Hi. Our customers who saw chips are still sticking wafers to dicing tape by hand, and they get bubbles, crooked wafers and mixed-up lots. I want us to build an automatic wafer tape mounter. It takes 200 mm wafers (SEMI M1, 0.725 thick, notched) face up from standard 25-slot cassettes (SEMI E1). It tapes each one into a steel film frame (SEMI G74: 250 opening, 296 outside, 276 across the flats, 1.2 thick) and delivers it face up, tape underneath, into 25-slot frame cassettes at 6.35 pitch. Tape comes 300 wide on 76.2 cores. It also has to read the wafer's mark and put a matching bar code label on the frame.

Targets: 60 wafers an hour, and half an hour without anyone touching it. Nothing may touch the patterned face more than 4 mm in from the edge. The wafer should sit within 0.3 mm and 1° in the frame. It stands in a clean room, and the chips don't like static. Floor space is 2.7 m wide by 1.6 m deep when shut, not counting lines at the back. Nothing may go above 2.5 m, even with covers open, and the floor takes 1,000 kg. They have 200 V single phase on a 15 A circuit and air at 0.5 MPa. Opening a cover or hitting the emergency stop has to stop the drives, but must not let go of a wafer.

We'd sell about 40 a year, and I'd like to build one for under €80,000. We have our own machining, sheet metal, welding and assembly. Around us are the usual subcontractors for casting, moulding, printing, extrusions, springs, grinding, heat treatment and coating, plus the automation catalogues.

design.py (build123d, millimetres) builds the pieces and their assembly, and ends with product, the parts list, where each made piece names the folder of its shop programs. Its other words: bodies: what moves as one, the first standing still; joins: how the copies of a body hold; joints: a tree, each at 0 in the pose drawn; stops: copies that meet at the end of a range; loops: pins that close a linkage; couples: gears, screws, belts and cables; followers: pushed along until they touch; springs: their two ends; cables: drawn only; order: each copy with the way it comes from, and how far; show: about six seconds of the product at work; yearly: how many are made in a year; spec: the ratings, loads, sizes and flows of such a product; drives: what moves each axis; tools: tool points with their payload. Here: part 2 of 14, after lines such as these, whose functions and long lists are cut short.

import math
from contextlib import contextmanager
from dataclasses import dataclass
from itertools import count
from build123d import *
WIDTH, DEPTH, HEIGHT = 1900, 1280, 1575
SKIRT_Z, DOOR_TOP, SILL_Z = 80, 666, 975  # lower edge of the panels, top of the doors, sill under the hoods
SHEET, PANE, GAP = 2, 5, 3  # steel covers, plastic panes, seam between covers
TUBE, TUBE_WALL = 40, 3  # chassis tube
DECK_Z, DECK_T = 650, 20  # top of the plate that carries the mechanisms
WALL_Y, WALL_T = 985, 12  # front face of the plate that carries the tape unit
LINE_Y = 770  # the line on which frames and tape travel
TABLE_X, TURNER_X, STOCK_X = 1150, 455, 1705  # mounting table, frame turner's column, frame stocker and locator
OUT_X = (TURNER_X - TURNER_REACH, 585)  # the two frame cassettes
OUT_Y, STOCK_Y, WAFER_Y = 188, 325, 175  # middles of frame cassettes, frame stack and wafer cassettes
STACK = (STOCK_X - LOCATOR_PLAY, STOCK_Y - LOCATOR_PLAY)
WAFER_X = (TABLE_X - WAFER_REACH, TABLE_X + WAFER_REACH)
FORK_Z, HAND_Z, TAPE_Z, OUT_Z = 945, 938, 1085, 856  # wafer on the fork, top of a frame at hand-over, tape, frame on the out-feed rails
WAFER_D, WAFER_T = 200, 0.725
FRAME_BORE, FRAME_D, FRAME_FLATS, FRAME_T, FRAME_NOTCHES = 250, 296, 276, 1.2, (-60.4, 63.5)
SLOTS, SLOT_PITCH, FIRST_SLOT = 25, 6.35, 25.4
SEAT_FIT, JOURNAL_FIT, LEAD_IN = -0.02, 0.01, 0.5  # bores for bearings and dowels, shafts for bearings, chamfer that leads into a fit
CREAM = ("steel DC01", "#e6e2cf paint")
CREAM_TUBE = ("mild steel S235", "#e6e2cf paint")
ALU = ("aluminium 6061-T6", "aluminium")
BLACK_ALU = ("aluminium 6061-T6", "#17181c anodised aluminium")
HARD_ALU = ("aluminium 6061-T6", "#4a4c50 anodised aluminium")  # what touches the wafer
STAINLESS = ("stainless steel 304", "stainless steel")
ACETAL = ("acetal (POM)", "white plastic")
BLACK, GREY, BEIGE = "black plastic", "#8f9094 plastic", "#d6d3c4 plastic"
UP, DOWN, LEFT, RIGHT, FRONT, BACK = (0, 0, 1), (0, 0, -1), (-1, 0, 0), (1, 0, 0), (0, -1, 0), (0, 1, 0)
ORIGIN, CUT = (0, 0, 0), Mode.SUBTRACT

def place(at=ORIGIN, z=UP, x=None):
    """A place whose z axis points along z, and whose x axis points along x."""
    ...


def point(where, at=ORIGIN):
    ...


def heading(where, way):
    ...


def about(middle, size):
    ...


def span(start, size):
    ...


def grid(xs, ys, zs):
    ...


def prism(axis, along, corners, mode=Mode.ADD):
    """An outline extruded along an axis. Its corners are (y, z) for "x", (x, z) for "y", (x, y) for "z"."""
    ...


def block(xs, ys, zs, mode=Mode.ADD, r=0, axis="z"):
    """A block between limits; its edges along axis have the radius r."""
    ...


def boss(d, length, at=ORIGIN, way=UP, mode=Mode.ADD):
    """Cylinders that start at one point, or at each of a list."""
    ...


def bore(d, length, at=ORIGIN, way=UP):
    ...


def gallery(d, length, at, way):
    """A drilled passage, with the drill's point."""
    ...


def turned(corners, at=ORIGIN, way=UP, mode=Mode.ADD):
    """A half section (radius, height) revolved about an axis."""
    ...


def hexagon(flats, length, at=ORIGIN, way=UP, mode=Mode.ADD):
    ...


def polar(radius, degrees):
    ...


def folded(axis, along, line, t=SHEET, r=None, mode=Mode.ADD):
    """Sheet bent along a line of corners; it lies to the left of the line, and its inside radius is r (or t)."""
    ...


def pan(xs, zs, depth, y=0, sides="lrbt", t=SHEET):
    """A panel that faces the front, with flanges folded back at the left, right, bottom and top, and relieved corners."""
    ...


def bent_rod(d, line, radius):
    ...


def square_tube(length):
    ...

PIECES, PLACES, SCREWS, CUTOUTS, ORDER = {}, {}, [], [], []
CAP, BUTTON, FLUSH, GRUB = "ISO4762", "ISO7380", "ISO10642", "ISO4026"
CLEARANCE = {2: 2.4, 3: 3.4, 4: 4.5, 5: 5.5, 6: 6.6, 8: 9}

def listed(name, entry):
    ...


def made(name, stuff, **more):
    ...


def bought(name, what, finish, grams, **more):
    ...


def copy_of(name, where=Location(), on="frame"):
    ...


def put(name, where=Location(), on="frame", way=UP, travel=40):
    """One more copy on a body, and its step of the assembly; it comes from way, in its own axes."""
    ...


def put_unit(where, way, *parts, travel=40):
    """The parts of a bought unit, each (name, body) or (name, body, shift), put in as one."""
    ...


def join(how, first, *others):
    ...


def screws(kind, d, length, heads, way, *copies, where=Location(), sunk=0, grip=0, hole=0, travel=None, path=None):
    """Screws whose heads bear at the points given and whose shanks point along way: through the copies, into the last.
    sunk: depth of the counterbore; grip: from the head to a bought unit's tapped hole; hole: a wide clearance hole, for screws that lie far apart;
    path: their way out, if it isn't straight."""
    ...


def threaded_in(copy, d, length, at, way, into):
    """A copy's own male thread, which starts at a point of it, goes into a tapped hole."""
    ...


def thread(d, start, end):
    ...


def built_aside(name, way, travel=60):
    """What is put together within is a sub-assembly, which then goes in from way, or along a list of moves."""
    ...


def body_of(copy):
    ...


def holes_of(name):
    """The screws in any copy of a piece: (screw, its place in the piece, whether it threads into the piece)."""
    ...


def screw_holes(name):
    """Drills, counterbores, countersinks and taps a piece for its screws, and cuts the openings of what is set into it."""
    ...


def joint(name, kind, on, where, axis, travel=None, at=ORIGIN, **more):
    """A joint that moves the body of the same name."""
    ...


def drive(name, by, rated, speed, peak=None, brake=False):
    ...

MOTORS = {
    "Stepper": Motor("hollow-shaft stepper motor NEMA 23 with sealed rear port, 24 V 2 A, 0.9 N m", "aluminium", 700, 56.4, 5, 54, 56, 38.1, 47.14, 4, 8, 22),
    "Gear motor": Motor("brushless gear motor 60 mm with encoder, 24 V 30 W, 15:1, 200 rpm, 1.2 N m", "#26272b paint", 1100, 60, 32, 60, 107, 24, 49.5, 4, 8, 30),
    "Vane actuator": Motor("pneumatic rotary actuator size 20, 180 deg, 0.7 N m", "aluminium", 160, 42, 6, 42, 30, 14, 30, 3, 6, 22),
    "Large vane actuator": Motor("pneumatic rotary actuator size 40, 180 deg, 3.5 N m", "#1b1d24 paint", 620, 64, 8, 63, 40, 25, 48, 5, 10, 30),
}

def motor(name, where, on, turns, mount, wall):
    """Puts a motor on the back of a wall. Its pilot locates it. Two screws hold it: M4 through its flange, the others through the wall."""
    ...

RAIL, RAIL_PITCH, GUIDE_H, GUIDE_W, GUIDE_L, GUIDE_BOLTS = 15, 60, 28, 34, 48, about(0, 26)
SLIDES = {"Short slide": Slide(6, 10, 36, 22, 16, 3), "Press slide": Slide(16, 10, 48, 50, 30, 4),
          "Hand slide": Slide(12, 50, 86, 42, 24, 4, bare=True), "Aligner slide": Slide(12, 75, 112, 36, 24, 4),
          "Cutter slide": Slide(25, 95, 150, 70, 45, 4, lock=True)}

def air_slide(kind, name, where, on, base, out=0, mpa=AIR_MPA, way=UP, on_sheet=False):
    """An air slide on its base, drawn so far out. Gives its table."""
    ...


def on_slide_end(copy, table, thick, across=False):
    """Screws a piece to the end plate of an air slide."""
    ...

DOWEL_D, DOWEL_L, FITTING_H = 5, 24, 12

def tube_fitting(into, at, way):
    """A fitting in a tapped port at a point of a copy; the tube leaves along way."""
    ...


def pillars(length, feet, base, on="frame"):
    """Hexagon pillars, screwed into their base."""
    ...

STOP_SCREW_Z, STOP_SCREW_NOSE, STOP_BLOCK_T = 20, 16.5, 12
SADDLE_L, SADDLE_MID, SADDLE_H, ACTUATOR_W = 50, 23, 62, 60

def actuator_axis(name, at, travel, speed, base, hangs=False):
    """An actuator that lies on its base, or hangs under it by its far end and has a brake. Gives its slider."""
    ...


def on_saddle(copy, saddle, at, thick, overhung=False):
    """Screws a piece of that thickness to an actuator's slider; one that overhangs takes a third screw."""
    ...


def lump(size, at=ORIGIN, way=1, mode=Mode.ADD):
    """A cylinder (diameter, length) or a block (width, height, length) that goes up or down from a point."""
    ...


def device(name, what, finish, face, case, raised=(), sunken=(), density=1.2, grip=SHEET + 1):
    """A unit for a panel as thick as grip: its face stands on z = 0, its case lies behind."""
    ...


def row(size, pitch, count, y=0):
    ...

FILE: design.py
def cap_piece(*lumps):
    with BuildPart() as p:
        for size, z in lumps:
            lump(size, (0, 0, z))
    return p.part


ISOLATOR, STOP_BUTTON, DISPLAY = "rotary isolator, 2 poles, 250 V 20 A, lockable", "emergency stop, key release, 2 NC contacts, with shroud", "touch display 24 V 5 W, 101 x 40"
device("Toggle switch", "miniature toggle switch, 24 V 1 A", "chrome", (9, 2), (6, 14), [((3, 11), 0, 0)], density=6)
device("Isolator", ISOLATOR, "#e0a91c plastic", (64, 64, 8), (22, 45), sunken=[((12.1, 8), 0, 0)], grip=SHEET)
bought("Isolator knob", ISOLATOR, "#9c1a17 plastic", 45)(lambda: cap_piece(((12, 8.1), 0), ((60, 14), 8.05), ((54, 13, 14), 22)))
device("Stop button", STOP_BUTTON, "#e8e4dc plastic", (56, 26), (22, 42), sunken=[((50, 22), 0, 0)], density=0.5, grip=SHEET)
bought("Stop button head", STOP_BUTTON, "#d8382e plastic", 20)(lambda: cap_piece(((22, 12), 4), ((40, 9), 16), ((16, 2), 25)))
device("Amber lamp", "pilot lamp 20, amber, 200 V", "#b9731c plastic", (28, 10), (20, 35))
device("Green button", "push button 22, green, lit 24 V", "#1d7a4c plastic", (28, 8), (22, 35), [((22, 3), 0, 0)])
device("Main breaker", "earth-leakage breaker, 2 poles, 200 V 15 A", BLACK, (66, 50, 4), (62, 46, 55), [((14, 16, 10), 0, 0)])
device("Twin protector", "two circuit protectors, 1 pole, 3 A", BEIGE, (37, 45, 4), (35, 42, 55), row((13, 8, 7), 17.5, 2, -9), row((14, 14, 1), 17.5, 2, 10))
device("Protector row", "three circuit protectors, 2 poles, 5 A", BEIGE, (107, 47, 4), (105, 42, 55), row((30, 8, 7), 35, 3, -9), row((31, 14, 1), 35, 3, 10))
device("Pressure switch row", "six digital vacuum switches 24 V on a panel adapter", BEIGE, (190, 29, 5), (186, 26, 30), row((22, 4, 1), 31.5, 6, -9), row((24, 13, 1), 31.5, 6, 4))
device("Speed knob", "potentiometer 10 k with knob and dial", BLACK, (28, 1.5), (22, 25), [((17, 14), 0, 0)])
device("Thumbwheel switch", "thumbwheel switch, 3 digits", BLACK, (39, 31, 3), (35, 27, 22), sunken=row((5, 8, 1), 9, 3))
device("Key switch", "key switch 22, 24 V", "chrome", (25, 4), (22, 25), [((2, 14, 12), 0, 0)], density=5)
device("Heat controller", "temperature controller 48 x 48, 200 V", "#3b3b38 plastic", (50, 50, 6), (45, 45, 60), sunken=[((40, 22, 1), 0, 8)])
device("Window catch", "magnetic catch", BLACK, (12, 40, 24), (10, 36, 8))
device("Flush pull", "recessed pull 68 x 110", "stainless steel", (68, 110, 3), (36, 80, 15), sunken=[((29, 72, 16), 0, 0)], density=2, grip=SHEET)
device("Display", DISPLAY, "#bdbcb0 plastic", (146, 74, 5), (138, 66, 30), sunken=[((124, 54, 2), 0, 0)])
bought("Display glass", f"{DISPLAY}, snap-in", "#6b7326 plastic", 6)(lambda: cap_piece(((101, 40, 1), 3)))
device("Counter", "totalising counter 48 x 24, 24 V", "#bdbcb0 plastic", (48, 28, 4), (45, 22, 30), sunken=[((28, 11, 1), 3, 0)])
device("Blade counter", "preset counter for blade life, 24 V", GREY, (60, 64, 10), (50, 52, 50), row((6, 10, 2), 9, 5, -12), [((46, 16, 2), 0, 14)])
device("White key", "lit key 18, white, 24 V", "white plastic", (18, 18, 5), (16, 15))
device("Key row", "nine lit keys 18, ganged, white, 24 V", "white plastic", (203, 18, 1), (198, 15, 15), row((18, 17, 4), 23, 9))
device("Filter fan", "cabinet filter fan 150, 24 V 5 W, 60 m3/h", BEIGE, (150, 150, 6), (124, 124, 55), sunken=[((124, 8, 4), 0, y) for y in range(-56, 57, 14)], density=0.4, grip=SHEET)
device("Yellow button", "push button 24, yellow, cycle stop, 24 V", "#e8d41c plastic", (29, 6), (24, 30))
device("Vacuum switch", "digital vacuum switch 24 V with panel adapter", "#d9cc9c plastic", (42, 42, 6), (36, 36, 30), sunken=[((28, 22, 1), 0, 3)])
device("Pressure gauge", "panel pressure gauge 50, 1 MPa", "stainless steel", (54, 6), (42, 25), sunken=[((42, 3), 0, 0)], density=2)
device("Gland", "cable gland 22 with strain relief, for 8 to 12", GREY, (27, 20), (22, 10), sunken=[((10.2, 30), 0, 0)], density=1, grip=SHEET)

HINGES = {"Small hinge": (54, 15, 3), "Stand hinge": (46, 26, 4), "Hood hinge": (104, 24, 6)}  # length, leaf, knuckle's radius
LEAF_T = 1.5


def make_hinge_leaf(name, side):
    length, leaf, r = HINGES[name]
    middle = length / 3
    with BuildPart() as p:
        block(span(side * (r + 0.3), side * (leaf - r - 0.3)), about(0, length), (0, LEAF_T), r=1)
        for ys in [about(0, middle - 0.2)] if side > 0 else [(-length / 2, -middle / 2), (middle / 2, length / 2)]:
            boss(2 * r, ys[1] - ys[0], (0, ys[0], r + 0.1), BACK)
            block(span(0, side * (r + 2)), ys, (0, LEAF_T))
        boss(r + 0.06 * (side > 0), length, (0, -length / 2, r + 0.1), BACK, CUT if side > 0 else Mode.ADD)
        screw_holes(f"{name} {'door' if side > 0 else 'frame'} leaf")
    return p.part


for name, (length, leaf, r) in HINGES.items():
    for side, word in ((-1, "frame"), (1, "door")):
        bought(f"{name} {word} leaf", f"stainless {'torque hinge, 2.5 N m,' if name == 'Stand hinge' else 'butt hinge'} {length} x {2 * leaf}", "stainless steel", round(0.0079 * length * ((leaf - r) * LEAF_T + (1.6 - 0.8 * side) * r * r)),
               material="stainless steel 304")(lambda n=name, s=side: make_hinge_leaf(n, s))


def hang(name, kind, places, frame, door, angle, welded=(), **more):
    """Hangs a door on butt hinges. They lie on z = 0 along y, with the door on their +x side. welded: the pieces that take no screws, or True for both."""
    length, leaf, r = HINGES[kind]
    for where in places:
        leaves = put_unit(where, UP, (f"{kind} frame leaf", "frame"), (f"{kind} door leaf", name))
        for side, copy, base in zip((-1, 1), leaves, (frame, door)):
            if welded is True or base in welded:
                join("weld", copy, base)  # spot welds
            else:
                screws(BUTTON, 3, 6, grid(side * (leaf - 5), about(0, length - 14), LEAF_T), DOWN, copy, base, where=where)
    joint(name, "hinge", "frame", places[0], FRONT, (0, angle), (0, 0, r + 0.1), **more)


def make_bow_handle(name, d, centres, high):
    with BuildPart() as p:
        bent_rod(d, [(0, -centres / 2, 0), (0, -centres / 2, high), (0, centres / 2, high), (0, centres / 2, 0)], max(10, d))
        screw_holes(name)
    return p.part


HANDLES = {"Window handle": (9, 90, 28, BLACK, 12), "Chrome handle": (8, 100, 32, "chrome", 60), "Hood handle": (19, 106, 36, BLACK, 55)}  # bar, centres, height
for name, (d, centres, high, finish, grams) in HANDLES.items():
    bought(name, f"bow handle {d} x {centres}, tapped M4", finish, grams)(lambda n=name: make_bow_handle(n, *HANDLES[n][:3]))


def bow_handle(name, where, on, pane):
    screws(BUTTON, 4, 12, grid(0, about(0, HANDLES[name][1]), -PANE), UP, pane, put(name, where, on), where=where, grip=PANE)


def on_front(x, z, y=0, turn=0):
    return place((x, y, z), FRONT) * Rot(0, 0, turn)


def on_slope(start, end):
    """The place of a sloping face through two points (y, z): its x is the machine's, its y runs up the slope."""
    return place((0, *start), (0, start[1] - end[1], end[0] - start[0]))


def plate_piece(name, xs, ys, zs, r=0, axis="z"):
    with BuildPart() as p:
        block(xs, ys, zs, r=r, axis=axis)
        screw_holes(name)
    return p.part


INTERLOCK_L, INTERLOCK_T, INTERLOCK_NOSE, INTERLOCK_SCREWS, MAGNET = 54, 12, 13, about(0, 41), 8


@bought("Interlock switch", "coded magnetic interlock switch that holds with 30 N, 2 NC contacts, 24 V", BLACK, 25)
def make_interlock_switch():
    return plate_piece("Interlock switch", about(0, INTERLOCK_L), span(INTERLOCK_NOSE, -22), (-INTERLOCK_T, 0), 2)


@bought("Interlock magnet", "coded actuator magnet", BLACK, 8)
def make_interlock_magnet():
    return plate_piece("Interlock magnet", about(0, INTERLOCK_L), about(0, MAGNET), (-MAGNET, 0), 1)


def wall_interlock(where, wall, length=10):
    """A switch that lies on a wall; its magnet comes to y = 0 of where."""
    switch = put("Interlock switch", where * Pos(0, -INTERLOCK_NOSE, INTERLOCK_T), travel=14)
    screws(CAP, 4, length, grid(about(0, 22), 5, -4), DOWN, switch, wall, where=PLACES[switch], sunk=4)
    return switch


# ================================================================ chassis: welded square tube
SIDE_X = (SHEET + TUBE / 2, WIDTH - SHEET - TUBE / 2)  # middles of the tubes
PANEL_DEPTH, MID_FACE = 22, WALL_Y + WALL_T
FRONT_Y, MID_Y, REAR_Y = PANEL_DEPTH + TUBE / 2, MID_FACE + TUBE / 2, DEPTH - SHEET - TUBE / 2
CHASSIS_Z, ROOF_Z = SKIRT_Z + 5, HEIGHT - SHEET
BASE_Z, BEARER_Z, LINTEL_Z, TOP_Z = CHASSIS_Z + TUBE / 2, DECK_Z - DECK_T - TUBE / 2, 645, ROOF_Z - TUBE / 2
FLOOR_Z, FLOOR_SCREWS_X = CHASSIS_Z + TUBE + SHEET, (450, 1500)
INNER_X = (SHEET + TUBE, WIDTH - SHEET - TUBE)
LONG_RAIL, SIDE_RAIL, SHORT_RAIL = INNER_X[1] - INNER_X[0], MID_Y - FRONT_Y - TUBE, REAR_Y - MID_Y - TUBE
BEARER_Y = (90, 460, MID_Y, REAR_Y)
CARRIER_Z, CARRIER_BED_T, CARRIER_BEAM_Y = 935, 12, 1077  # what the frame carriers run on
BEAM_Z = CARRIER_Z - CARRIER_BED_T - TUBE / 2
TAPE_POST_X, CONSOLE_STUB_X, CONSOLE_Z = 475, 1643, 921
DOOR_X = (345, 973, 1604)  # seams beside and between the doors
FOOT_Y, FOOT_INSET, FOOT_PITCH, CASTER_PITCH, FOOT_PLATE_T = 685, 52, 990, 820, 10
PANEL_SCREWS = {"upper": [grid(x, 0, (716, 881)) for x in (CONSOLE_STUB_X, 1884)], "lower": [grid((1702, 1835), 0, 650), grid((1639, 1842), 0, BASE_Z)]}  # a pair to a bar


def tube_piece(name, length):
    with BuildPart() as p:
        square_tube(length)
        screw_holes(name)
    return p.part


@made("Cross rail", CREAM_TUBE)
def make_cross_rail():  # one jig drills all ten
    return tube_piece("Cross rail", LONG_RAIL)


@made("Carrier beam", CREAM_TUBE)
def make_carrier_beam():
    return tube_piece("Carrier beam", INNER_X[1] - TAPE_POST_X - TUBE / 2)


@made("Side rail", CREAM_TUBE)
def make_side_rail():
    return tube_piece("Side rail", SIDE_RAIL)


@made("Short rail", CREAM_TUBE)
def make_short_rail():
    return tube_piece("Short rail", SHORT_RAIL)


@made("Front post", CREAM_TUBE)
def make_front_post():
    return tube_piece("Front post", LINTEL_Z + TUBE / 2 - CHASSIS_Z)


@made("Console post", CREAM_TUBE)
def make_console_post():
    return tube_piece("Console post", CONSOLE_Z - CHASSIS_Z)


@made("Tall post", CREAM_TUBE)
def make_tall_post():
    return tube_piece("Tall post", ROOF_Z - CHASSIS_Z)


@made("Tape unit post", CREAM_TUBE)
def make_tape_unit_post():
    return tube_piece("Tape unit post", TOP_Z - BEARER_Z - TUBE)


@made("Door jamb", CREAM_TUBE)
def make_door_jamb():
    with BuildPart() as p:
        block(about(0, 10), about(0, TUBE), (0, LINTEL_Z - BASE_Z - TUBE))
        screw_holes("Door jamb")
    return p.part


@made("Panel bar", CREAM_TUBE)
def make_panel_bar():
    return plate_piece("Panel bar", about(0, 230), about(0, 12), (0, PANEL_DEPTH - SHEET))


@made("Foot plate", CREAM_TUBE)
def make_foot_plate():
    with BuildPart() as p:
        block((-16, 84), about(0, FOOT_PITCH + 70), (-FOOT_PLATE_T, 0), r=5)
        screw_holes("Foot plate")
    return p.part


FOOT_H = CHASSIS_Z - FOOT_PLATE_T


@bought("Levelling foot", "levelling foot 60, M16", "zinc steel", 380, threads=[thread(16, (0, 0, 30), (0, 0, FOOT_H + 20))])
def make_levelling_foot():
    with BuildPart() as p:
        turned([(0, 0), (30, 0), (30, 8), (12, 18), (8, 18), (8, FOOT_H + 20), (0, FOOT_H + 20)])
        hexagon(24, 12, (0, 0, 18))
    return p.part


def make_caster(height, wheel, stem):
    with BuildPart() as p:
        boss(0.8 * wheel, 6, ORIGIN, DOWN)
        prism("x", about(0, 0.6 * wheel), [(-0.3 * wheel, -6), (0.3 * wheel, -6), (0.45 * wheel, 0.4 * wheel - height), (0.15 * wheel, 0.4 * wheel - height)])
        boss(wheel, 0.45 * wheel, (-0.225 * wheel, 0.3 * wheel, wheel / 2 - height), RIGHT)
        boss(stem, 10)
    return p.part


bought("Caster", "swivel caster 50, 250 kg, stem M12", BLACK, 260, threads=[thread(12, ORIGIN, (0, 0, 10))])(lambda: make_caster(FOOT_H - 5, 50, 12))


def cross_rail(y, z):
    return put("Cross rail", place((INNER_X[0], y, z), RIGHT), way=BACK)


def side_rail(name, x, y, z):
    return put(name, place((x, y + TUBE / 2, z), BACK), way=RIGHT, travel=60)


front_posts, mid_posts, rear_posts, side_rails, short_rails, base_rails = [], [], [], {}, {}, []
for side, x in enumerate(SIDE_X):
    front_posts.append(put(("Front post", "Console post")[side], Pos(x, FRONT_Y, CHASSIS_Z)))
    for z in (BASE_Z, BEARER_Z):
        side_rails[side, z] = side_rail("Side rail", x, FRONT_Y, z)
    mid_posts.append(put("Tall post", Pos(x, MID_Y, CHASSIS_Z)))
    for z in (BASE_Z, BEARER_Z, TOP_Z) + (BEAM_Z,) * side:
        short_rails[side, z] = side_rail("Short rail", x, MID_Y, z)
    rear_posts.append(put("Tall post", Pos(x, REAR_Y, CHASSIS_Z) * Rot(0, 0, 180 - 180 * side)))
    if not side:
        base_rails.append(cross_rail(FRONT_Y, BASE_Z))
for (side, z), rail in side_rails.items():
    join("weld", rail, front_posts[side], mid_posts[side])
for (side, z), rail in short_rails.items():
    join("weld", rail, mid_posts[side], rear_posts[side])
join("weld", base_rails[0], *front_posts)
base_rails.append(join("weld", cross_rail(600, BASE_Z), side_rails[0, BASE_Z], side_rails[1, BASE_Z]))
base_rails.append(join("weld", cross_rail(REAR_Y, BASE_Z), *rear_posts))
lintel = join("weld", cross_rail(FRONT_Y, LINTEL_Z), *front_posts)
bearers = [join("weld", cross_rail(y, BEARER_Z), side_rails[0, BEARER_Z], side_rails[1, BEARER_Z]) for y in BEARER_Y[:2]]
bearers += [join("weld", cross_rail(y, BEARER_Z), *posts) for y, posts in ((MID_Y, mid_posts), (REAR_Y, rear_posts))]
stock_beam = join("weld", side_rail("Side rail", SIDE_X[1], FRONT_Y, CARRIER_Z - TUBE / 2), mid_posts[1], front_posts[1])
tape_post = join("weld", put("Tape unit post", Pos(TAPE_POST_X, MID_Y, BEARER_Z + TUBE / 2)), bearers[2])
beam_arm = join("weld", side_rail("Short rail", TAPE_POST_X, MID_Y, BEAM_Z), tape_post)
carrier_beam = join("weld", put("Carrier beam", place((TAPE_POST_X + TUBE / 2, CARRIER_BEAM_Y, BEAM_Z), RIGHT), way=BACK), beam_arm, short_rails[1, BEAM_Z])
top_rails = [join("weld", cross_rail(y, TOP_Z), *posts) for y, posts in ((MID_Y, [*mid_posts, tape_post]), (REAR_Y, rear_posts))]
console_stub = join("weld", put("Short rail", Pos(CONSOLE_STUB_X, FRONT_Y, LINTEL_Z + TUBE / 2)), lintel)
jambs = [join("weld", put("Door jamb", Pos(x, FRONT_Y, BASE_Z + TUBE / 2), way=FRONT, travel=60), base_rails[0], lintel) for x in (DOOR_X[0] - 7, DOOR_X[2] + 7)]
panel_bars = {}
for (a, b), tube in zip(PANEL_SCREWS["upper"] + PANEL_SCREWS["lower"], (console_stub, front_posts[1], lintel, base_rails[0])):
    at = place((Vector(a) + Vector(b)) / 2 + Vector(0, PANEL_DEPTH), FRONT, tuple(Vector(b) - Vector(a)))
    panel_bars[a] = join("weld", put("Panel bar", at), tube)
foot_plates = [join("weld", put("Foot plate", Pos(x, FOOT_Y, CHASSIS_Z) * Rot(0, 0, 180 * side), way=DOWN), side_rails[side, BASE_Z], short_rails[side, BASE_Z])
               for side, x in enumerate(SIDE_X)]

# The left front panel is welded on; it has the window of the breaker panel
BREAKER_WINDOW = ((68, 258), (144, 590))
RECESSES = {"Breaker": ((66, 260), (142, 592), 30), "Service": ((1624, 1857), (300, 606), 30)}


@made("Left front panel", CREAM)
def make_left_front_panel():
    with BuildPart() as p:
        pan((0, DOOR_X[0] - GAP / 2), (SKIRT_Z, SILL_Z), PANEL_DEPTH, sides="lrt")
        block(BREAKER_WINDOW[0], (-1, 3), BREAKER_WINDOW[1], CUT, r=2, axis="y")
        screw_holes("Left front panel")
    return p.part


def recess_piece(word):
    xs, zs, depth = RECESSES[word]
    with BuildPart() as p:
        pan(about(0, xs[1] - xs[0]), zs, depth)
        screw_holes(f"{word} recess")
    return p.part


@made("Breaker recess", CREAM)
def make_breaker_recess():
    return recess_piece("Breaker")


@made("Service recess", CREAM)
def make_service_recess():
    return recess_piece("Service")


def recess(word, panel):
    xs, _, depth = RECESSES[word]
    return join("weld", put(f"{word} recess", Pos(sum(xs) / 2, depth + SHEET, 0) * Rot(0, 0, 180), way=FRONT), panel)


with built_aside("left front", FRONT):
    left_front = join("weld", put("Left front panel"), base_rails[0], lintel, jambs[0])
    breaker_recess = recess("Breaker", left_front)
for plate in foot_plates:
    for side in (-1, 1):
        foot = put("Levelling foot", PLACES[plate] * Pos(FOOT_INSET, side * FOOT_PITCH / 2, -CHASSIS_Z), way=DOWN)
        threaded_in(foot, 16, 20, (0, 0, FOOT_H), UP, plate)
        threaded_in(put("Caster", PLACES[plate] * Pos(FOOT_INSET, side * CASTER_PITCH / 2, -FOOT_PLATE_T), way=DOWN), 12, 10, ORIGIN, UP, plate)

# ---------------------------------------------------------------- floor and deck
RISER_W, RISER_T = 70, 20
LIFTS = {  # riser's middle, travel, underside of what it carries
    "left frame lift": ((OUT_X[0], OUT_Y), (-175, 5), 842), "right frame lift": ((OUT_X[1], OUT_Y), (-175, 5), 842),
    "left wafer lift": ((WAFER_X[0], WAFER_Y + 25), (-165, 15), 912), "right wafer lift": ((WAFER_X[1], WAFER_Y + 25), (-165, 15), 912),
    "stock lift": (STACK, (-63, 117), 810), "table lift": ((TABLE_X, LINE_Y), (-33, 147), 897)}
TABLE_GUIDES, MAINS_WAY, STOP_WAY = grid(about(TABLE_X, 220), LINE_Y, DECK_Z), (62, 180), (62, 130)
DECK_WAYS = {"fork": (850, 140), "aligner": (1215, 175), "turnover": (1245, 520), "table": (TABLE_X, 915), "shuttle": (470, 406), "apron": (560, 900),
             "console": (1720, 140), "locator": (1585, 570)}
SHUTTLE_MOTOR, SHUTTLE_RAIL_Y, SHUTTLE_STROKE = (678, 643, DECK_Z + STOP_SCREW_Z), 560, OUT_X[1] - OUT_X[0]  # the motor's face; it lies sunk in the deck
SHUTTLE_STOPS = grid(about(sum(OUT_X) / 2, SHUTTLE_STROKE + GUIDE_L + DOWEL_D), SHUTTLE_RAIL_Y - 13, DECK_Z)


@made("Floor", CREAM)
def make_floor():
    with BuildPart() as p:
        block((INNER_X[0] + 2, INNER_X[1] - 2), (FRONT_Y + TUBE / 2 + 2, REAR_Y + 15), span(FLOOR_Z, -SHEET))
        block((DOOR_X[0] + 5, DOOR_X[2] - 5), (FRONT_Y - 15, FRONT_Y + 30), span(FLOOR_Z, -SHEET))
        screw_holes("Floor")
    return p.part


@made("Deck", BLACK_ALU)
def make_deck():
    left, right, front, rear, thick = INNER_X[0] + 2, INNER_X[1] - 2, FRONT_Y + TUBE / 2 + 2, MID_Y + 18, span(DECK_Z, -DECK_T)
    post = about(TAPE_POST_X, TUBE + 8)
    with BuildPart() as p:
        prism("z", thick, [(x, y, 6) for x, y in ((left, front), (right, front), (right, rear), (post[1], rear), (post[1], MID_FACE - 4), (post[0], MID_FACE - 4),
                                                  (post[0], REAR_Y + 18), (left, REAR_Y + 18))])
        for (x, y), _, _ in LIFTS.values():
            block(about(x, RISER_W + 12), about(y, RISER_T + 12), thick, CUT, r=8)
        block((300, 400), (1050, 1200), thick, CUT, r=15)  # way of the loom
        block(about(SHUTTLE_MOTOR[0], 72), span(SHUTTLE_MOTOR[1] - 16, 165), thick, CUT, r=8)
        bore(DOWEL_D + SEAT_FIT, DECK_T, SHUTTLE_STOPS, DOWN)
        bore(28, DECK_T, TABLE_GUIDES, DOWN)
        bore(50, DECK_T, [(*at, DECK_Z) for at in DECK_WAYS.values()], DOWN)  # cable ways, which also take lifting slings
        bore(26, DECK_T, [(*at, DECK_Z) for at in (MAINS_WAY, STOP_WAY)], DOWN)
        screw_holes("Deck")
    return p.part


deck = copy_of("Deck")
ORDER.append({"put": [deck], "path": [[0, 0, 350], [0, -DEPTH, 0]]})
for bearer, y, xs in zip(bearers, BEARER_Y, ((100, 1800), 100, 1800, (100, 400))):
    screws(CAP, 6, 20, grid(xs, y, DECK_Z - 8), DOWN, deck, bearer, sunk=8)

# ================================================================ six lifts that hang under the deck
LIFT_TOP = 585  # the slider's middle at the top of its travel


def riser_reach(lift):
    _, travel, top = LIFTS[lift]
    return top - LIFT_TOP + travel[1]


@made("Long riser", BLACK_ALU)
def make_long_riser():
    return plate_piece("Long riser", (-SADDLE_L / 2, riser_reach("table lift")), about(SADDLE_MID, RISER_W), span(SADDLE_H, RISER_T))


risers = {}
for name, ((x, y), travel, _) in LIFTS.items():
    at = place((x + SADDLE_MID, y + SADDLE_H + RISER_T / 2, LIFT_TOP - travel[1]), FRONT, UP)
    saddle = actuator_axis(name, at, travel, 60, deck, hangs=True)
    risers[name] = put("Long riser", at * Pos(riser_reach(name) - riser_reach("table lift"), 0, 0), name, RIGHT, 500)  # each lift takes its own pair of holes
    on_saddle(risers[name], saddle, at, RISER_T)
floor = put("Floor", way=BACK, travel=DEPTH)
screws(BUTTON, 5, 12, grid(FLOOR_SCREWS_X, FRONT_Y, FLOOR_Z), DOWN, floor, base_rails[0])


def on_riser(copy, lift, thick):
    (x, y), _, top = LIFTS[lift]
    sunk = thick - STAGE_T
    screws(CAP if sunk else FLUSH, 5, 20, grid(about(x, 50), y, top + STAGE_T), DOWN, copy, risers[lift], sunk=sunk)


# ================================================================ wafer handling: fork, aligner, turnover arm, cassette stages
STAGE_T, STAGE_Z, H_BAR, BLOCK_H = 8, 920, 12, 12
FORK_REACH, FORK_T, FORK_TRAVEL = 125, 2.3, 260
FORK_COVER_T, FORK_PAD_H, FORK_ROOT, FORK_PORT, FORK_BOSS = 0.5, 0.3, 5, (0, 14), 19
FORK_PADS = [(FORK_REACH - 50, 0), (FORK_REACH + 22, -38), (FORK_REACH + 22, 38)]
WRIST = (TABLE_X + FORK_TRAVEL / 2, WAFER_Y, 930)  # face of the wrist's actuator
FORK_RAIL_Y, FORK_WAY_Z = 88, 912
PAD_Z, TURNOVER_CRANK = 960, 18  # the pad lies below its pivot, so that the turned wafer rides above the wafer covers to the table, which rises to take it
TURNOVER_Z, TURNOVER_Y, TURNOVER_REACH = PAD_Z + TURNOVER_CRANK, 430, 175  # the pivot as drawn, and from it to the middle of the wafer
PAD_GROOVE_R = 46
PAD_PORT = (-10, PAD_GROOVE_R, -10.5)
ALIGNER_Z, ALIGNER_FACE_Y = 860, 232  # face of the aligner's motor when down; face of its column
# The fork leaves the wafer CENTRING_PLAY short of the aligner's axis. The two guides rise with the turntable and stand beside its rim, and a wheel pushes it against them.
CENTRING_PLAY, CENTRING_MPA, TURNTABLE_H, WHEEL_D = 2, 0.1, 33, 26
ALIGNER_Y, ALIGNER_TOP = WAFER_Y + CENTRING_PLAY, ALIGNER_Z + TURNTABLE_H + SLIDES["Aligner slide"].stroke

GUIDE_ANGLES, GUIDE_POSTS_R, GUIDE_WING_T, GUIDE_PILLAR = (36, 144), (163, 128), 15, 40
GUIDE_Z = ALIGNER_Z + GUIDE_WING_T + GUIDE_PILLAR
CENTRING_SLIDE = (TABLE_X, 18, ALIGNER_TOP - 2 - SLIDES["Short slide"].height)


@made("Fork post", BLACK_ALU)
def make_fork_post():
    top, wrist = WRIST[2] - DECK_Z, WAFER_Y - FORK_RAIL_Y
    with BuildPart() as p:
        prism("x", about(0, 42), [(-12, SADDLE_H), (57, SADDLE_H), (57, top, 5.5), (wrist + 21, top), (wrist + 21, top + 8), (38, top + 8), (38, SADDLE_H + 6, 5.5), (-12, SADDLE_H + 6)])
        bore(14.1, 8, (0, wrist, top))
        bore(18, 20, (0, 38, FORK_WAY_Z - DECK_Z), BACK)  # for the wrist's tubes
        screw_holes("Fork post")
    return p.part


@made("Fork hub", BLACK_ALU)
def make_fork_hub():
    seat, r = FORK_Z - FORK_T - WRIST[2], FORK_BOSS / 2
    with BuildPart() as p:
        turned([(3, 8.5), (19, 8.5), (19, seat), (r, seat), (r, 22 - LEAD_IN), (r - LEAD_IN, 22), (3, 22)])
        screw_holes("Fork hub")
    return p.part


def fork_blade(zs):
    tip = FORK_REACH + 35
    half = [(-19, 19, 12), (35, 19, 10), (60, 46, 10), (tip, 46, 7), (tip, 30, 7), (FORK_REACH - 35, 30, 12)]
    prism("z", zs, half + [(x, -y, r) for x, y, r in half[::-1]])


@made("Wafer fork", HARD_ALU)
def make_wafer_fork():
    low, (middle, *tips) = FORK_COVER_T - FORK_T, FORK_PADS
    channels = [[FORK_PORT, (30, FORK_PORT[1]), (45, 0), middle], [tips[0], (middle[0], tips[0][1]), (middle[0], tips[1][1]), tips[1]]]
    with BuildPart() as p:
        fork_blade((low, -FORK_PAD_H))
        block(about(0, 38), about(0, 38), (low, FORK_ROOT), r=12)
        boss(12, FORK_PAD_H, [(*at, 0) for at in FORK_PADS], DOWN)  # three suction pads
        bore(8, FORK_PAD_H, [(*at, 0) for at in FORK_PADS], DOWN)
        bore(1.5, FORK_T + FORK_ROOT, [(*at, low) for at in (*FORK_PADS, FORK_PORT)])
        with BuildSketch(Plane.XY.offset(low)):  # vacuum channels, which the cover closes
            for line in channels:
                for a, b in zip(line, line[1:]):
                    SlotCenterPoint((Vector(a) + Vector(b)) / 2, b, 3)
        extrude(amount=0.6, mode=CUT)
        bore(FORK_BOSS + 0.4, FORK_T + FORK_ROOT, (0, 0, low))
        screw_holes("Wafer fork")
    return p.part


@made("Fork cover", STAINLESS)
def make_fork_cover():
    with BuildPart() as p:
        fork_blade(span(-FORK_T, FORK_COVER_T))
        bore(FORK_BOSS + 0.4, FORK_T, ORIGIN, DOWN)
        screw_holes("Fork cover")
    return p.part


@made("Aligner column", BLACK_ALU)
def make_aligner_column():
    top = ALIGNER_Z - 8 - DECK_Z
    with BuildPart() as p:
        prism("x", about(0, 56), [(0, 0), (40, 0), (40, 10), (12, 10, 4), (12, top), (0, top)])
        screw_holes("Aligner column")
    return p.part


@made("Aligner motor plate", BLACK_ALU)
def make_aligner_motor_plate():
    rear = ALIGNER_FACE_Y - ALIGNER_Y - 1
    half = [(29, -29, 3), (29, 12, 8), (146, 82, 6), (146, 108, 6), (118, 108, 6), (52, rear, 8)]
    with BuildPart() as p:
        prism("z", (0, GUIDE_WING_T), half + [(-x, y, r) for x, y, r in half[::-1]])
        block(about(0, 180), (-40, 120), (6, GUIDE_WING_T), CUT)
        bore(MOTORS["Stepper"].pilot + 0.1, 6)
        screw_holes("Aligner motor plate")
    return p.part


@made("Aligner turntable", ("PEEK ESD", BLACK))
def make_aligner_turntable():
    with BuildPart() as p:
        turned([(4, 10), (10, 10), (10, 27), (25, 27), (25, TURNTABLE_H), (22, TURNTABLE_H), (22, TURNTABLE_H - 0.5), (1.5, TURNTABLE_H - 0.5), (1.5, 22), (4, 22)])
        screw_holes("Aligner turntable")
    return p.part


@made("Turnover post", BLACK_ALU)
def make_turnover_post():
    pivot, face = TURNOVER_Z - DECK_Z, SADDLE_MID + 28
    with BuildPart() as p:
        prism("x", about(0, 42), [(-12, SADDLE_H), (face + 8, SADDLE_H), (face + 8, pivot - 30), (face, pivot - 30, 3), (face, pivot + 22), (face - 8, pivot + 22), (face - 8, SADDLE_H + 6, 4), (-12, SADDLE_H + 6)])
        bore(14.1, 8, (0, face, pivot), FRONT)
        screw_holes("Turnover post")
    return p.part


@made("Turnover arm", ALU)
def make_turnover_arm():
    top, seat, low = (-TURNOVER_CRANK - drop for drop in (1, 6, 11))
    with BuildPart() as p:
        prism("x", about(0, 35), [(11, low, 12), (11, 11, 3), (-11, 11, 3), (-11, top, 6.5), (75 - TURNOVER_REACH, top), (75 - TURNOVER_REACH, seat), (55 - TURNOVER_REACH, seat), (55 - TURNOVER_REACH, low)])
        bore(6, 14, (17.5, 0, 0), LEFT)
        screw_holes("Turnover arm")
    return p.part


@made("Turnover pad", HARD_ALU)
def make_turnover_pad():
    lug = span(-6, -9)
    with BuildPart() as p:
        with BuildSketch() as plan:
            Circle(56)
            with Locations((0, 50)):
                Rectangle(35, 25, align=(Align.CENTER, Align.MIN))
            fillet(plan.vertices().filter_by_position(Axis.Y, 45, 60), 4)
            Circle(36, mode=CUT)
            Rectangle(56, 60, align=(Align.CENTER, Align.MAX), mode=CUT)
        extrude(amount=-6)
        block(about(0, 60), (57, 80), (-1, 0), CUT)
        block(about(0, 20), about(PAD_GROOVE_R, 12), lug, r=1)
        with BuildSketch():  # suction groove
            SlotArc(Edge.make_circle(PAD_GROOVE_R, start_angle=-35, end_angle=215), 4)
        extrude(amount=-1, mode=CUT)
        bore(2, 11, (0, PAD_GROOVE_R, 0), DOWN)
        gallery(2.5, 12, PAD_PORT, RIGHT)
        screw_holes("Turnover pad")
    return p.part


@made("Centring guide", ("aluminium 6061-T6", "#77797c anodised aluminium"))
def make_centring_guide():
    low = ALIGNER_Z + TURNTABLE_H - 4 - GUIDE_Z
    half = [(90, 29), (122, 38, 10), (178, 16, 8)]
    with BuildPart() as p:
        prism("z", (low, 10), half + [(x, -y, *r) for x, y, *r in half[::-1]])
        block((110, 180), about(0, 80), (low, 0), CUT)
        bore(WAFER_D, 10 - low, (0, 0, low))
        bore(CLEARANCE[5], 10, (GUIDE_POSTS_R[0], 0, 0))
        screw_holes("Centring guide")
    return p.part


@bought("Press wheel", "urethane roller 26 x 8, 70 Shore A, on a plain hub of bore 8", "#d8c9a0 rubber", 5, material="rubber PU")
def make_press_wheel():
    with BuildPart() as p:
        turned([(4.05, 0.1), (WHEEL_D / 2, 0.1, 1), (WHEEL_D / 2, 7.9, 1), (4.05, 7.9)])
    return p.part


@made("Centring bracket", CREAM)
def make_centring_bracket():  # the fork turns under it
    _, front, top = CENTRING_SLIDE
    with BuildPart() as p:
        folded("x", about(0, 48), [(SHEET, top + 20), (SHEET, top - 3), (front + 38, top - 3)], 3)
        screw_holes("Centring bracket")
    return p.part


@bought("Thumb knob", "knurled knob 30 with stud M5 x 18", BLACK, 12, threads=[thread(5, ORIGIN, (0, 0, -18))])
def make_thumb_knob():
    with BuildPart() as p:
        turned([(0, -18), (2.5, -18), (2.5, 0), (7, 0), (7, 6), (15, 6), (15, 16, 2), (0, 16)])
        bore(4, 10, [(*polar(16, 45 * k), 6) for k in range(8)])
    return p.part


@made("Wafer stage", ALU)
def make_wafer_stage():
    with BuildPart() as p:
        block(about(0, 204), about(0, 216), (-STAGE_T, 0), r=6)
        for x in about(0, H_BAR + 0.3 + 10):  # two ribs take the H-bar of a cassette to SEMI E1
            block(about(x, 10), about(0, 140), (0, 4), r=3)
        screw_holes("Wafer stage")
    return p.part


@made("Locating block", ACETAL)
def make_locating_block():
    """Two steps, for the walls of cassettes 200 and 150; turned over, it serves the other wall."""
    with BuildPart() as p:
        prism("z", about(0, BLOCK_H), [(-15, 0, 2), (13, 0, 2), (13, 14, 2.2), (38, 14, 2), (38, 32, 2), (8, 32, 2), (8, 18, 2.2), (-15, 18, 2)])
        bore(6, BLOCK_H, [(4, 9, -BLOCK_H / 2), (18, 23, -BLOCK_H / 2)])  # for the setting gauge's pins
        screw_holes("Locating block")
    return p.part


def locating_block(name, where, over, spots, stage):
    """A block on a stage, as drawn or turned over about its x axis."""
    copy = put(name, where * Pos(0, 0, BLOCK_H / 2) * Rot(180 * over, 0, 0), body_of(stage), DOWN if over else UP)
    screws(CAP, 3, 16, [(x, -y if over else y, BLOCK_H - 3) for x, y in spots], DOWN, copy, stage, where=where, sunk=3)


CASSETTE_H, CASSETTE_WALL_Z = 203, 192  # over its flanges; top of its end wall


@bought("Wafer cassette", "open cassette for 25 wafers of 200 mm, SEMI E1, conductive", BLACK, 750, material="PP ESD")
def make_wafer_cassette():
    half = [(102, 111), (96, 111), (96, 105), (-30, 105, 30), (-82, 66, 10), (-102, 66), (-102, 58), (-74, 58), (-28, 93, 30), (102, 93)]
    with BuildPart() as p:
        for side in (-1, 1):
            prism("z", (0, CASSETTE_WALL_Z), [(c[0], side * c[1], *c[2:]) for c in half])
            block((96, 102), span(side * 93, side * 18), (0, CASSETTE_H))
        with BuildSketch(*[Plane.XY.offset(FIRST_SLOT - 0.4 + k * SLOT_PITCH) for k in range(SLOTS)]):  # wafer slots 200
            Circle(WAFER_D / 2 + 1)
            Rectangle(110, WAFER_D + 2, align=(Align.MIN, Align.CENTER))
            with Locations((12, 0), (43, 0), (74, 0)):  # wash windows
                Rectangle(26, 230)
            with Locations((-36, 0)):
                Rectangle(60, 230)
        extrude(amount=1.7, mode=CUT)
        prism("z", span(CASSETTE_WALL_Z, -4), [(102, 104), (-30, 104), (-102, 65), (-102, -65), (-30, -104), (102, -104), (102, -93), (72, -60, 20), (72, 60, 20), (102, 93)])
        folded("x", (28, 58), [(78, CASSETTE_WALL_Z - 1), (56, CASSETTE_WALL_Z + 20), (-56, CASSETTE_WALL_Z + 20), (-78, CASSETTE_WALL_Z - 1)], 3)  # handle
        block(about(0, 12), about(0, 200), (0, 10))  # H-bar
    return p.part


@bought("Wafer", "silicon wafer 200 mm, SEMI M1", "#555a66 chrome", 53, prop=True)
def make_wafer():
    with BuildPart() as p:
        boss(WAFER_D, WAFER_T)
        prism("z", (0, WAFER_T), [(WAFER_D / 2 - 1, 0), (WAFER_D / 2 + 1, -2), (WAFER_D / 2 + 1, 2)], CUT)
    return p.part


@bought("Edge sensor", "reflective laser line sensor for the wafer's edge and notch, 24 V 2 W", "#2b3440 paint", 110)
def make_edge_sensor():
    with BuildPart() as p:
        prism("x", about(0, 30), [(0, -25), (8, -25), (8, -8), (44, -8, 3), (44, 45, 3), (0, 45, 3)])
        block(about(0, 8), about(31, 20), (44, 45), CUT, r=1)  # window
        screw_holes("Edge sensor")
    return p.part


column = put("Aligner column", Pos(TABLE_X, ALIGNER_FACE_Y, DECK_Z))
screws(CAP, 6, 20, grid(about(TABLE_X, 34), ALIGNER_FACE_Y + 28, DECK_Z + 10), DOWN, column, deck)
at = Pos(TABLE_X, ALIGNER_FACE_Y + 12, ALIGNER_Z - 17)  # below a wafer on the lowered turntable
edge_sensor = put("Edge sensor", at, way=BACK)
screws(CAP, 4, 16, grid(about(0, 18), 8, -17), FRONT, edge_sensor, column, where=at)
table = air_slide("Aligner slide", "aligner lift", place((TABLE_X, ALIGNER_FACE_Y, ALIGNER_Z - 120), FRONT, UP), "frame", column)
at = ALIGNER = Pos(TABLE_X, ALIGNER_Y, ALIGNER_Z)
with built_aside("aligner motor", UP, 120):
    plate = put("Aligner motor plate", at, "aligner lift")
    spinner = motor("Stepper", at, "aligner lift", "aligner spin", plate, 6)
on_slide_end(plate, table, 6)
turntable = put("Aligner turntable", at, "aligner spin")
screws(GRUB, 5, 6, [(10, 0, 16)], LEFT, turntable, where=at)
joint("aligner spin", "hinge", "aligner lift", at, UP)
drive("aligner spin", spinner, 0.15, 360, 0.3)

at = Pos(WRIST[0], FORK_RAIL_Y, DECK_Z)
saddle = actuator_axis("fork travel", at, (-FORK_TRAVEL, 0), 200, deck)
with built_aside("fork wrist", UP):
    post = put("Fork post", at, "fork travel")
    wrist = motor("Vane actuator", Pos(*WRIST), "fork travel", "fork turn", post, 8)
on_saddle(post, saddle, at, 6)
at = Pos(*WRIST) * Rot(0, 0, 180)
hub = put("Fork hub", at, "fork turn")
screws(GRUB, 5, 6, [(0, 9, 17)], FRONT, hub, where=at, sunk=0.5)
with built_aside("fork", UP):
    fork = put("Wafer fork", at * Pos(0, 0, FORK_Z - WRIST[2]), "fork turn")
    cover = join("glue", put("Fork cover", PLACES[fork], "fork turn", DOWN), fork)
    fork_port = tube_fitting(fork, (*FORK_PORT, FORK_ROOT), UP)
screws(CAP, 3, 10, grid(about(0, 28), 0, FORK_ROOT - 1), DOWN, fork, cover, hub, where=PLACES[fork], sunk=1)
joint("fork turn", "hinge", "fork travel", at, UP, (0, 180), after={"fork travel": -FORK_TRAVEL / 2})  # it turns empty: a wafer goes straight from either cassette to the aligner
drive("fork turn", wrist, 0.7, 180)

at = place((TABLE_X - SADDLE_MID, TURNOVER_Y, DECK_Z), UP, FRONT)
TURNOVER_TRAVEL = (TURNOVER_Y + TURNOVER_REACH - LINE_Y, TURNOVER_Y - TURNOVER_REACH - ALIGNER_Y)
saddle = actuator_axis("turnover travel", at, span(TURNOVER_TRAVEL[0], FORK_TRAVEL), 200, deck)
post = put("Turnover post", at, "turnover travel")
on_saddle(post, saddle, at, 6)
pivot = Pos(TABLE_X, TURNOVER_Y, TURNOVER_Z)
flipper = motor("Vane actuator", pivot * place((28, 0, 0), LEFT, FRONT), "turnover travel", "wafer turnover", post, 8)
arm = put("Turnover arm", pivot, "wafer turnover", LEFT, 20)
screws(GRUB, 5, 6, [(11, 0, 9)], DOWN, arm, where=pivot, sunk=2)
turnover_pad = put("Turnover pad", pivot * Pos(0, -TURNOVER_REACH, -TURNOVER_CRANK), "wafer turnover")
pad_port = tube_fitting(turnover_pad, PAD_PORT, LEFT)
screws(FLUSH, 3, 10, grid(about(0, 20), 66, -1), DOWN, turnover_pad, arm, where=PLACES[turnover_pad])
joint("wafer turnover", "hinge", "turnover travel", pivot, LEFT, (0, 180), (30, 0, 0), after={"turnover travel": TURNOVER_TRAVEL[1]})
drive("wafer turnover", flipper, 0.7, 120)

for angle in GUIDE_ANGLES:
    at = ALIGNER * Rot(0, 0, angle) * Pos(0, 0, GUIDE_Z - ALIGNER_Z)
    posts = pillars(GUIDE_PILLAR, [point(at, (r, 0, -GUIDE_PILLAR)) for r in GUIDE_POSTS_R], plate, "aligner lift")
    guide = put("Centring guide", at, "aligner lift")
    threaded_in(put("Thumb knob", at * Pos(GUIDE_POSTS_R[0], 0, 10), "aligner lift"), 5, 8, (0, 0, -10), DOWN, posts[0])
    screws(FLUSH, 5, 20, [(GUIDE_POSTS_R[1], 0, 10)], DOWN, guide, posts[1], where=at, grip=10)

wafer_stages = []
for name, x in zip(("left wafer lift", "right wafer lift"), WAFER_X):
    at = Pos(x, WAFER_Y, STAGE_Z)
    wafer_stages.append(put("Wafer stage", at, name))
    on_riser(wafer_stages[-1], name, STAGE_T)
    inward = at * Rot(0, 0, 180 * (x > TABLE_X))
    for side in (1, -1):
        locating_block("Locating block", inward * Pos(80, side * 92.7, 0) * Rot(0, 0, 180), side < 0, ((-7, 9), (30, 23)), wafer_stages[-1])


# ================================================================ mounting table: the chuck touches only the wafer's rim
TABLE_D, TABLE_Z, CHUCK_D, CHUCK_Z, CHUCK_RIM = FRAME_D, LIFTS["table lift"][2], 206, 915, 3.5
GUIDE_SHAFT_L = 440
FRAME_GROOVE_R, RIM_GROOVE_R = (FRAME_BORE + FRAME_FLATS) / 4, (WAFER_D - CHUCK_RIM) / 2
CHAMBER_R, CHAMBER_H, CHUCK_PORT_R = (80, 100), 5, 90  # the ring chamber that feeds the rim's groove
HEATER_D, HEATER_T, HEATER_LEAD = 110, 3, (0, 40, 0)
# Air cushion: 3 Nl/min, from 0.15 MPa through a restrictor of 0.4, flow under the wafer and out by the bleed hole, which keeps 1 kPa there.
# That backs the wafer under the roller with 29 N; the rim's suction holds it down with 59 N.
CUSHION_R, BLEED_D = 64, 1.5
CUSHION_IN, CUSHION_OUT = (0, CUSHION_R, 0), (*polar(CUSHION_R, -30), 0)  # between the chuck's screws
CORD, GLAND_W, GLAND_H = 2, 2.7, 1.55  # O-rings and their grooves
FACE_SEAL, SIDE_SEAL, SIDE_SEAL_Z = 146, 203, 9  # bores of the two O-rings


@made("Frame table", BLACK_ALU)
def make_frame_table():
    top, seat, pilot = HAND_Z - FRAME_T - TABLE_Z, CHUCK_Z - TABLE_Z, CHUCK_D / 2 + 0.05
    inner, outer = about(FRAME_GROOVE_R, 3)
    with BuildPart() as p:
        turned([(0, 0), (TABLE_D / 2, 0), (TABLE_D / 2, top), (outer, top), (outer, top - 1.5), (inner, top - 1.5), (inner, top),
                (pilot + 1, top), (pilot, top - 1), (pilot, seat), (0, seat)])
        bore(4.2, top - 10, (0, FRAME_GROOVE_R, 0))  # suction for the frame
        bore(2.5, top, (0, FRAME_GROOVE_R, 0))
        bore(4.2, seat, [(0, CHUCK_PORT_R, 0), CUSHION_IN, CUSHION_OUT])  # suction for the wafer's rim; the cushion's air, in and out
        bore(8, seat, HEATER_LEAD)
        screw_holes("Frame table")
    return p.part


@made("Wafer chuck", HARD_ALU)
def make_wafer_chuck():
    top, rim, r = HAND_Z - WAFER_T - CHUCK_Z, WAFER_D / 2 - CHUCK_RIM, CHUCK_D / 2
    feeds = [(*polar(RIM_GROOVE_R, 45 * k), 0) for k in range(8)]
    grooves = [(CHAMBER_R, (0, CHAMBER_H)), (about(RIM_GROOVE_R, 1.6), span(top, -1)),
               (about((FACE_SEAL + CORD) / 2, GLAND_W), (0, GLAND_H)), (span(r, -GLAND_H), about(SIDE_SEAL_Z, GLAND_W))]
    with BuildPart() as p:
        turned([(0, 0), (r - LEAD_IN, 0), (r, LEAD_IN), (r, top), (rim, top), (rim, top - 3), (0, top - 3)])  # wafer chuck 200
        for (r0, r1), (z0, z1) in grooves:
            turned([(r0, z0), (r1, z0), (r1, z1), (r0, z1)], mode=CUT)
        bore(HEATER_D + 1, HEATER_T)
        bore(2.5, top - 6, feeds)
        bore(1, top, feeds)
        bore(4.2, top, CUSHION_IN)
        bore(4.2, top - 7, CUSHION_OUT)
        bore(BLEED_D, top, CUSHION_OUT)
        screw_holes("Wafer chuck")
    return p.part


@bought("Table heater", "mica heating disc 110, 200 V 300 W, with thermocouple, thermostat 80 C, thermal fuse and earth lead", "stainless steel", 110)
def make_table_heater():
    with BuildPart() as p:
        boss(HEATER_D, HEATER_T)
        boss(7, CHUCK_Z - TABLE_Z + 4, HEATER_LEAD, DOWN)  # sleeve of its lead
    return p.part


def make_o_ring(bore_d, cord=CORD):
    with BuildPart() as p:
        Torus((bore_d + cord) / 2, cord / 2)
    return p.part


for size in (FACE_SEAL, SIDE_SEAL):
    listed(f"O-ring {size}", {"bought": f"ORING {size}x{CORD}", "material": "rubber FKM"})(lambda d=size: make_o_ring(d))


@bought("Ball bushing", "flanged linear ball bushing 16 x 28 x 37", "steel", 130)
def make_ball_bushing():
    with BuildPart() as p:
        turned([(8.02, -31), (14, -31), (14, 0), (24, 0), (24, 6), (8.02, 6)])
        screw_holes("Ball bushing")
    return p.part


@bought("Table guide shaft", "hardened shaft 16 h6 x 440, one end M10", "steel", 690, threads=[thread(10, ORIGIN, (0, 0, 12))])
def make_table_guide_shaft():
    with BuildPart() as p:
        boss(16, GUIDE_SHAFT_L, ORIGIN, DOWN)
        boss(10, 12)
    return p.part


for at in TABLE_GUIDES:
    screws(CAP, 4, 16, grid(0, about(0, 38), 6), DOWN, put("Ball bushing", Pos(*at)), deck, where=Pos(*at))
with built_aside("mounting table", UP, 220):
    frame_table = put("Frame table", Pos(TABLE_X, LINE_Y, TABLE_Z), "table lift")
    for x, y, _ in TABLE_GUIDES:
        threaded_in(put("Table guide shaft", Pos(x, y, TABLE_Z), "table lift", DOWN), 10, 12, ORIGIN, UP, frame_table)
on_riser(frame_table, "table lift", CHUCK_Z - TABLE_Z)
table_ports = [tube_fitting(frame_table, (0, r, 0), DOWN) for r in (CHUCK_PORT_R, FRAME_GROOVE_R)]
cushion_port = tube_fitting(frame_table, CUSHION_IN, DOWN)
at = Pos(TABLE_X, LINE_Y, CHUCK_Z)
heater = put("Table heater", at, "table lift")
with built_aside("chuck", UP):
    chuck = put("Wafer chuck", at, "table lift")
    put(f"O-ring {FACE_SEAL}", at * Pos(0, 0, GLAND_H / 2), "table lift", DOWN)
    ORDER.append({"put": [copy_of(f"O-ring {SIDE_SEAL}", at * Pos(0, 0, SIDE_SEAL_Z), "table lift")], "in_place": "opened"})
screws(CAP, 5, 20, [(*polar(65, 30 + 120 * k), 12) for k in range(3)], DOWN, chuck, frame_table, where=PLACES[chuck], sunk=8)


# ================================================================ stand of the reader cabinet: aluminium profile
PROFILE, PROFILE_CORE, SPIGOT, SPIGOT_L = 30, 8.5, 9, 20
STAND_X, STAND_Y, STAND_Z = (-508, -8), (220, 1200), (45, 660)
STAND_MID = [(a + PROFILE / 2, b - PROFILE / 2) for a, b in (STAND_X, STAND_Y, STAND_Z)]
EXTRUSION = ("aluminium 6063-T6", "aluminium")


def profile_piece(name, outer):
    length = outer[1] - outer[0] - 2 * PROFILE
    with BuildPart() as p:
        with BuildSketch():
            RectangleRounded(PROFILE, PROFILE, 2)
            with PolarLocations(PROFILE / 2, 4):
                Rectangle(8, 6, mode=CUT)
            Circle(PROFILE_CORE / 2, mode=CUT)
        extrude(amount=length)
        for z, way in ((0, UP), (length, DOWN)):  # reamed for the corners
            bore(SPIGOT, SPIGOT_L + 4, (0, 0, z), way)
        screw_holes(name)
        for s, at, _ in holes_of(name):
            if s.d >= 6:  # the threads for feet and pillars run right through
                bore(s.d, PROFILE, point(at), heading(at, DOWN))
    return p.part


@made("Stand cross member", EXTRUSION)
def make_stand_cross_member():
    return profile_piece("Stand cross member", STAND_X)


@made("Stand side member", EXTRUSION)
def make_stand_side_member():
    return profile_piece("Stand side member", STAND_Y)


@made("Stand upright", EXTRUSION)
def make_stand_upright():
    return profile_piece("Stand upright", STAND_Z)


@bought("Corner cube", "three-way knock-in corner connector for profile 30", "black paint", 80)
def make_corner_cube():
    with BuildPart() as p:
        Box(PROFILE, PROFILE, PROFILE)
        for way in (RIGHT, BACK, UP):
            boss(SPIGOT + 0.04, PROFILE / 2 + SPIGOT_L, ORIGIN, way)
    return p.part


@bought("Stand foot", "levelling foot 40, M8, with lock nut", BLACK, 45, threads=[thread(8, (0, 0, 16), (0, 0, STAND_Z[0] + 10))])
def make_stand_foot():
    with BuildPart() as p:
        turned([(0, 0), (20, 0), (20, 9, 3), (7, 16), (4, 16), (4, STAND_Z[0] + 10), (0, STAND_Z[0] + 10)])
        hexagon(13, 6.5, (0, 0, STAND_Z[0]), DOWN)
    return p.part


bought("Stand caster", "swivel caster 32, stem M8", BLACK, 60, threads=[thread(8, ORIGIN, (0, 0, 10))])(lambda: make_caster(STAND_Z[0] - 3, 32, 8))

cubes, members = {}, {}


def corner_cube(corner, way):
    inward = [1 - 2 * n for n in corner]
    x = (inward[0], 0, 0) if math.prod(inward) > 0 else (0, inward[1], 0)
    at = place([m[n] for m, n in zip(STAND_MID, corner)], (0, 0, inward[2]), x)
    cubes[corner] = put("Corner cube", at, way=heading(at.inverse(), way))


def stand_member(axis, corner):
    start = [m[n] + PROFILE / 2 * (a == axis) for a, (m, n) in enumerate(zip(STAND_MID, corner))]
    members[axis, corner] = put(("Stand cross member", "Stand side member", "Stand upright")[axis], place(start, (RIGHT, BACK, UP)[axis]))


def stand_end(j):
    """The front or rear frame of the stand."""
    corner_cube((0, j, 0), LEFT)
    stand_member(0, (0, j, 0))
    corner_cube((1, j, 0), RIGHT)
    for i in (0, 1):
        stand_member(2, (i, j, 0))
    with built_aside(f"stand top {j + 1}", UP):
        corner_cube((0, j, 1), LEFT)
        stand_member(0, (0, j, 1))
        corner_cube((1, j, 1), RIGHT)


# The reader's bed lies on the stand and reaches into the machine
BED_Z, BED_T, BED_X, BED_Y = 700, 10, (-500, 290), (545, 920)
BED_WAY, PRINTER_WAY = (-56, 662), (-455, 665)  # the lines of labeller and printer go down through these
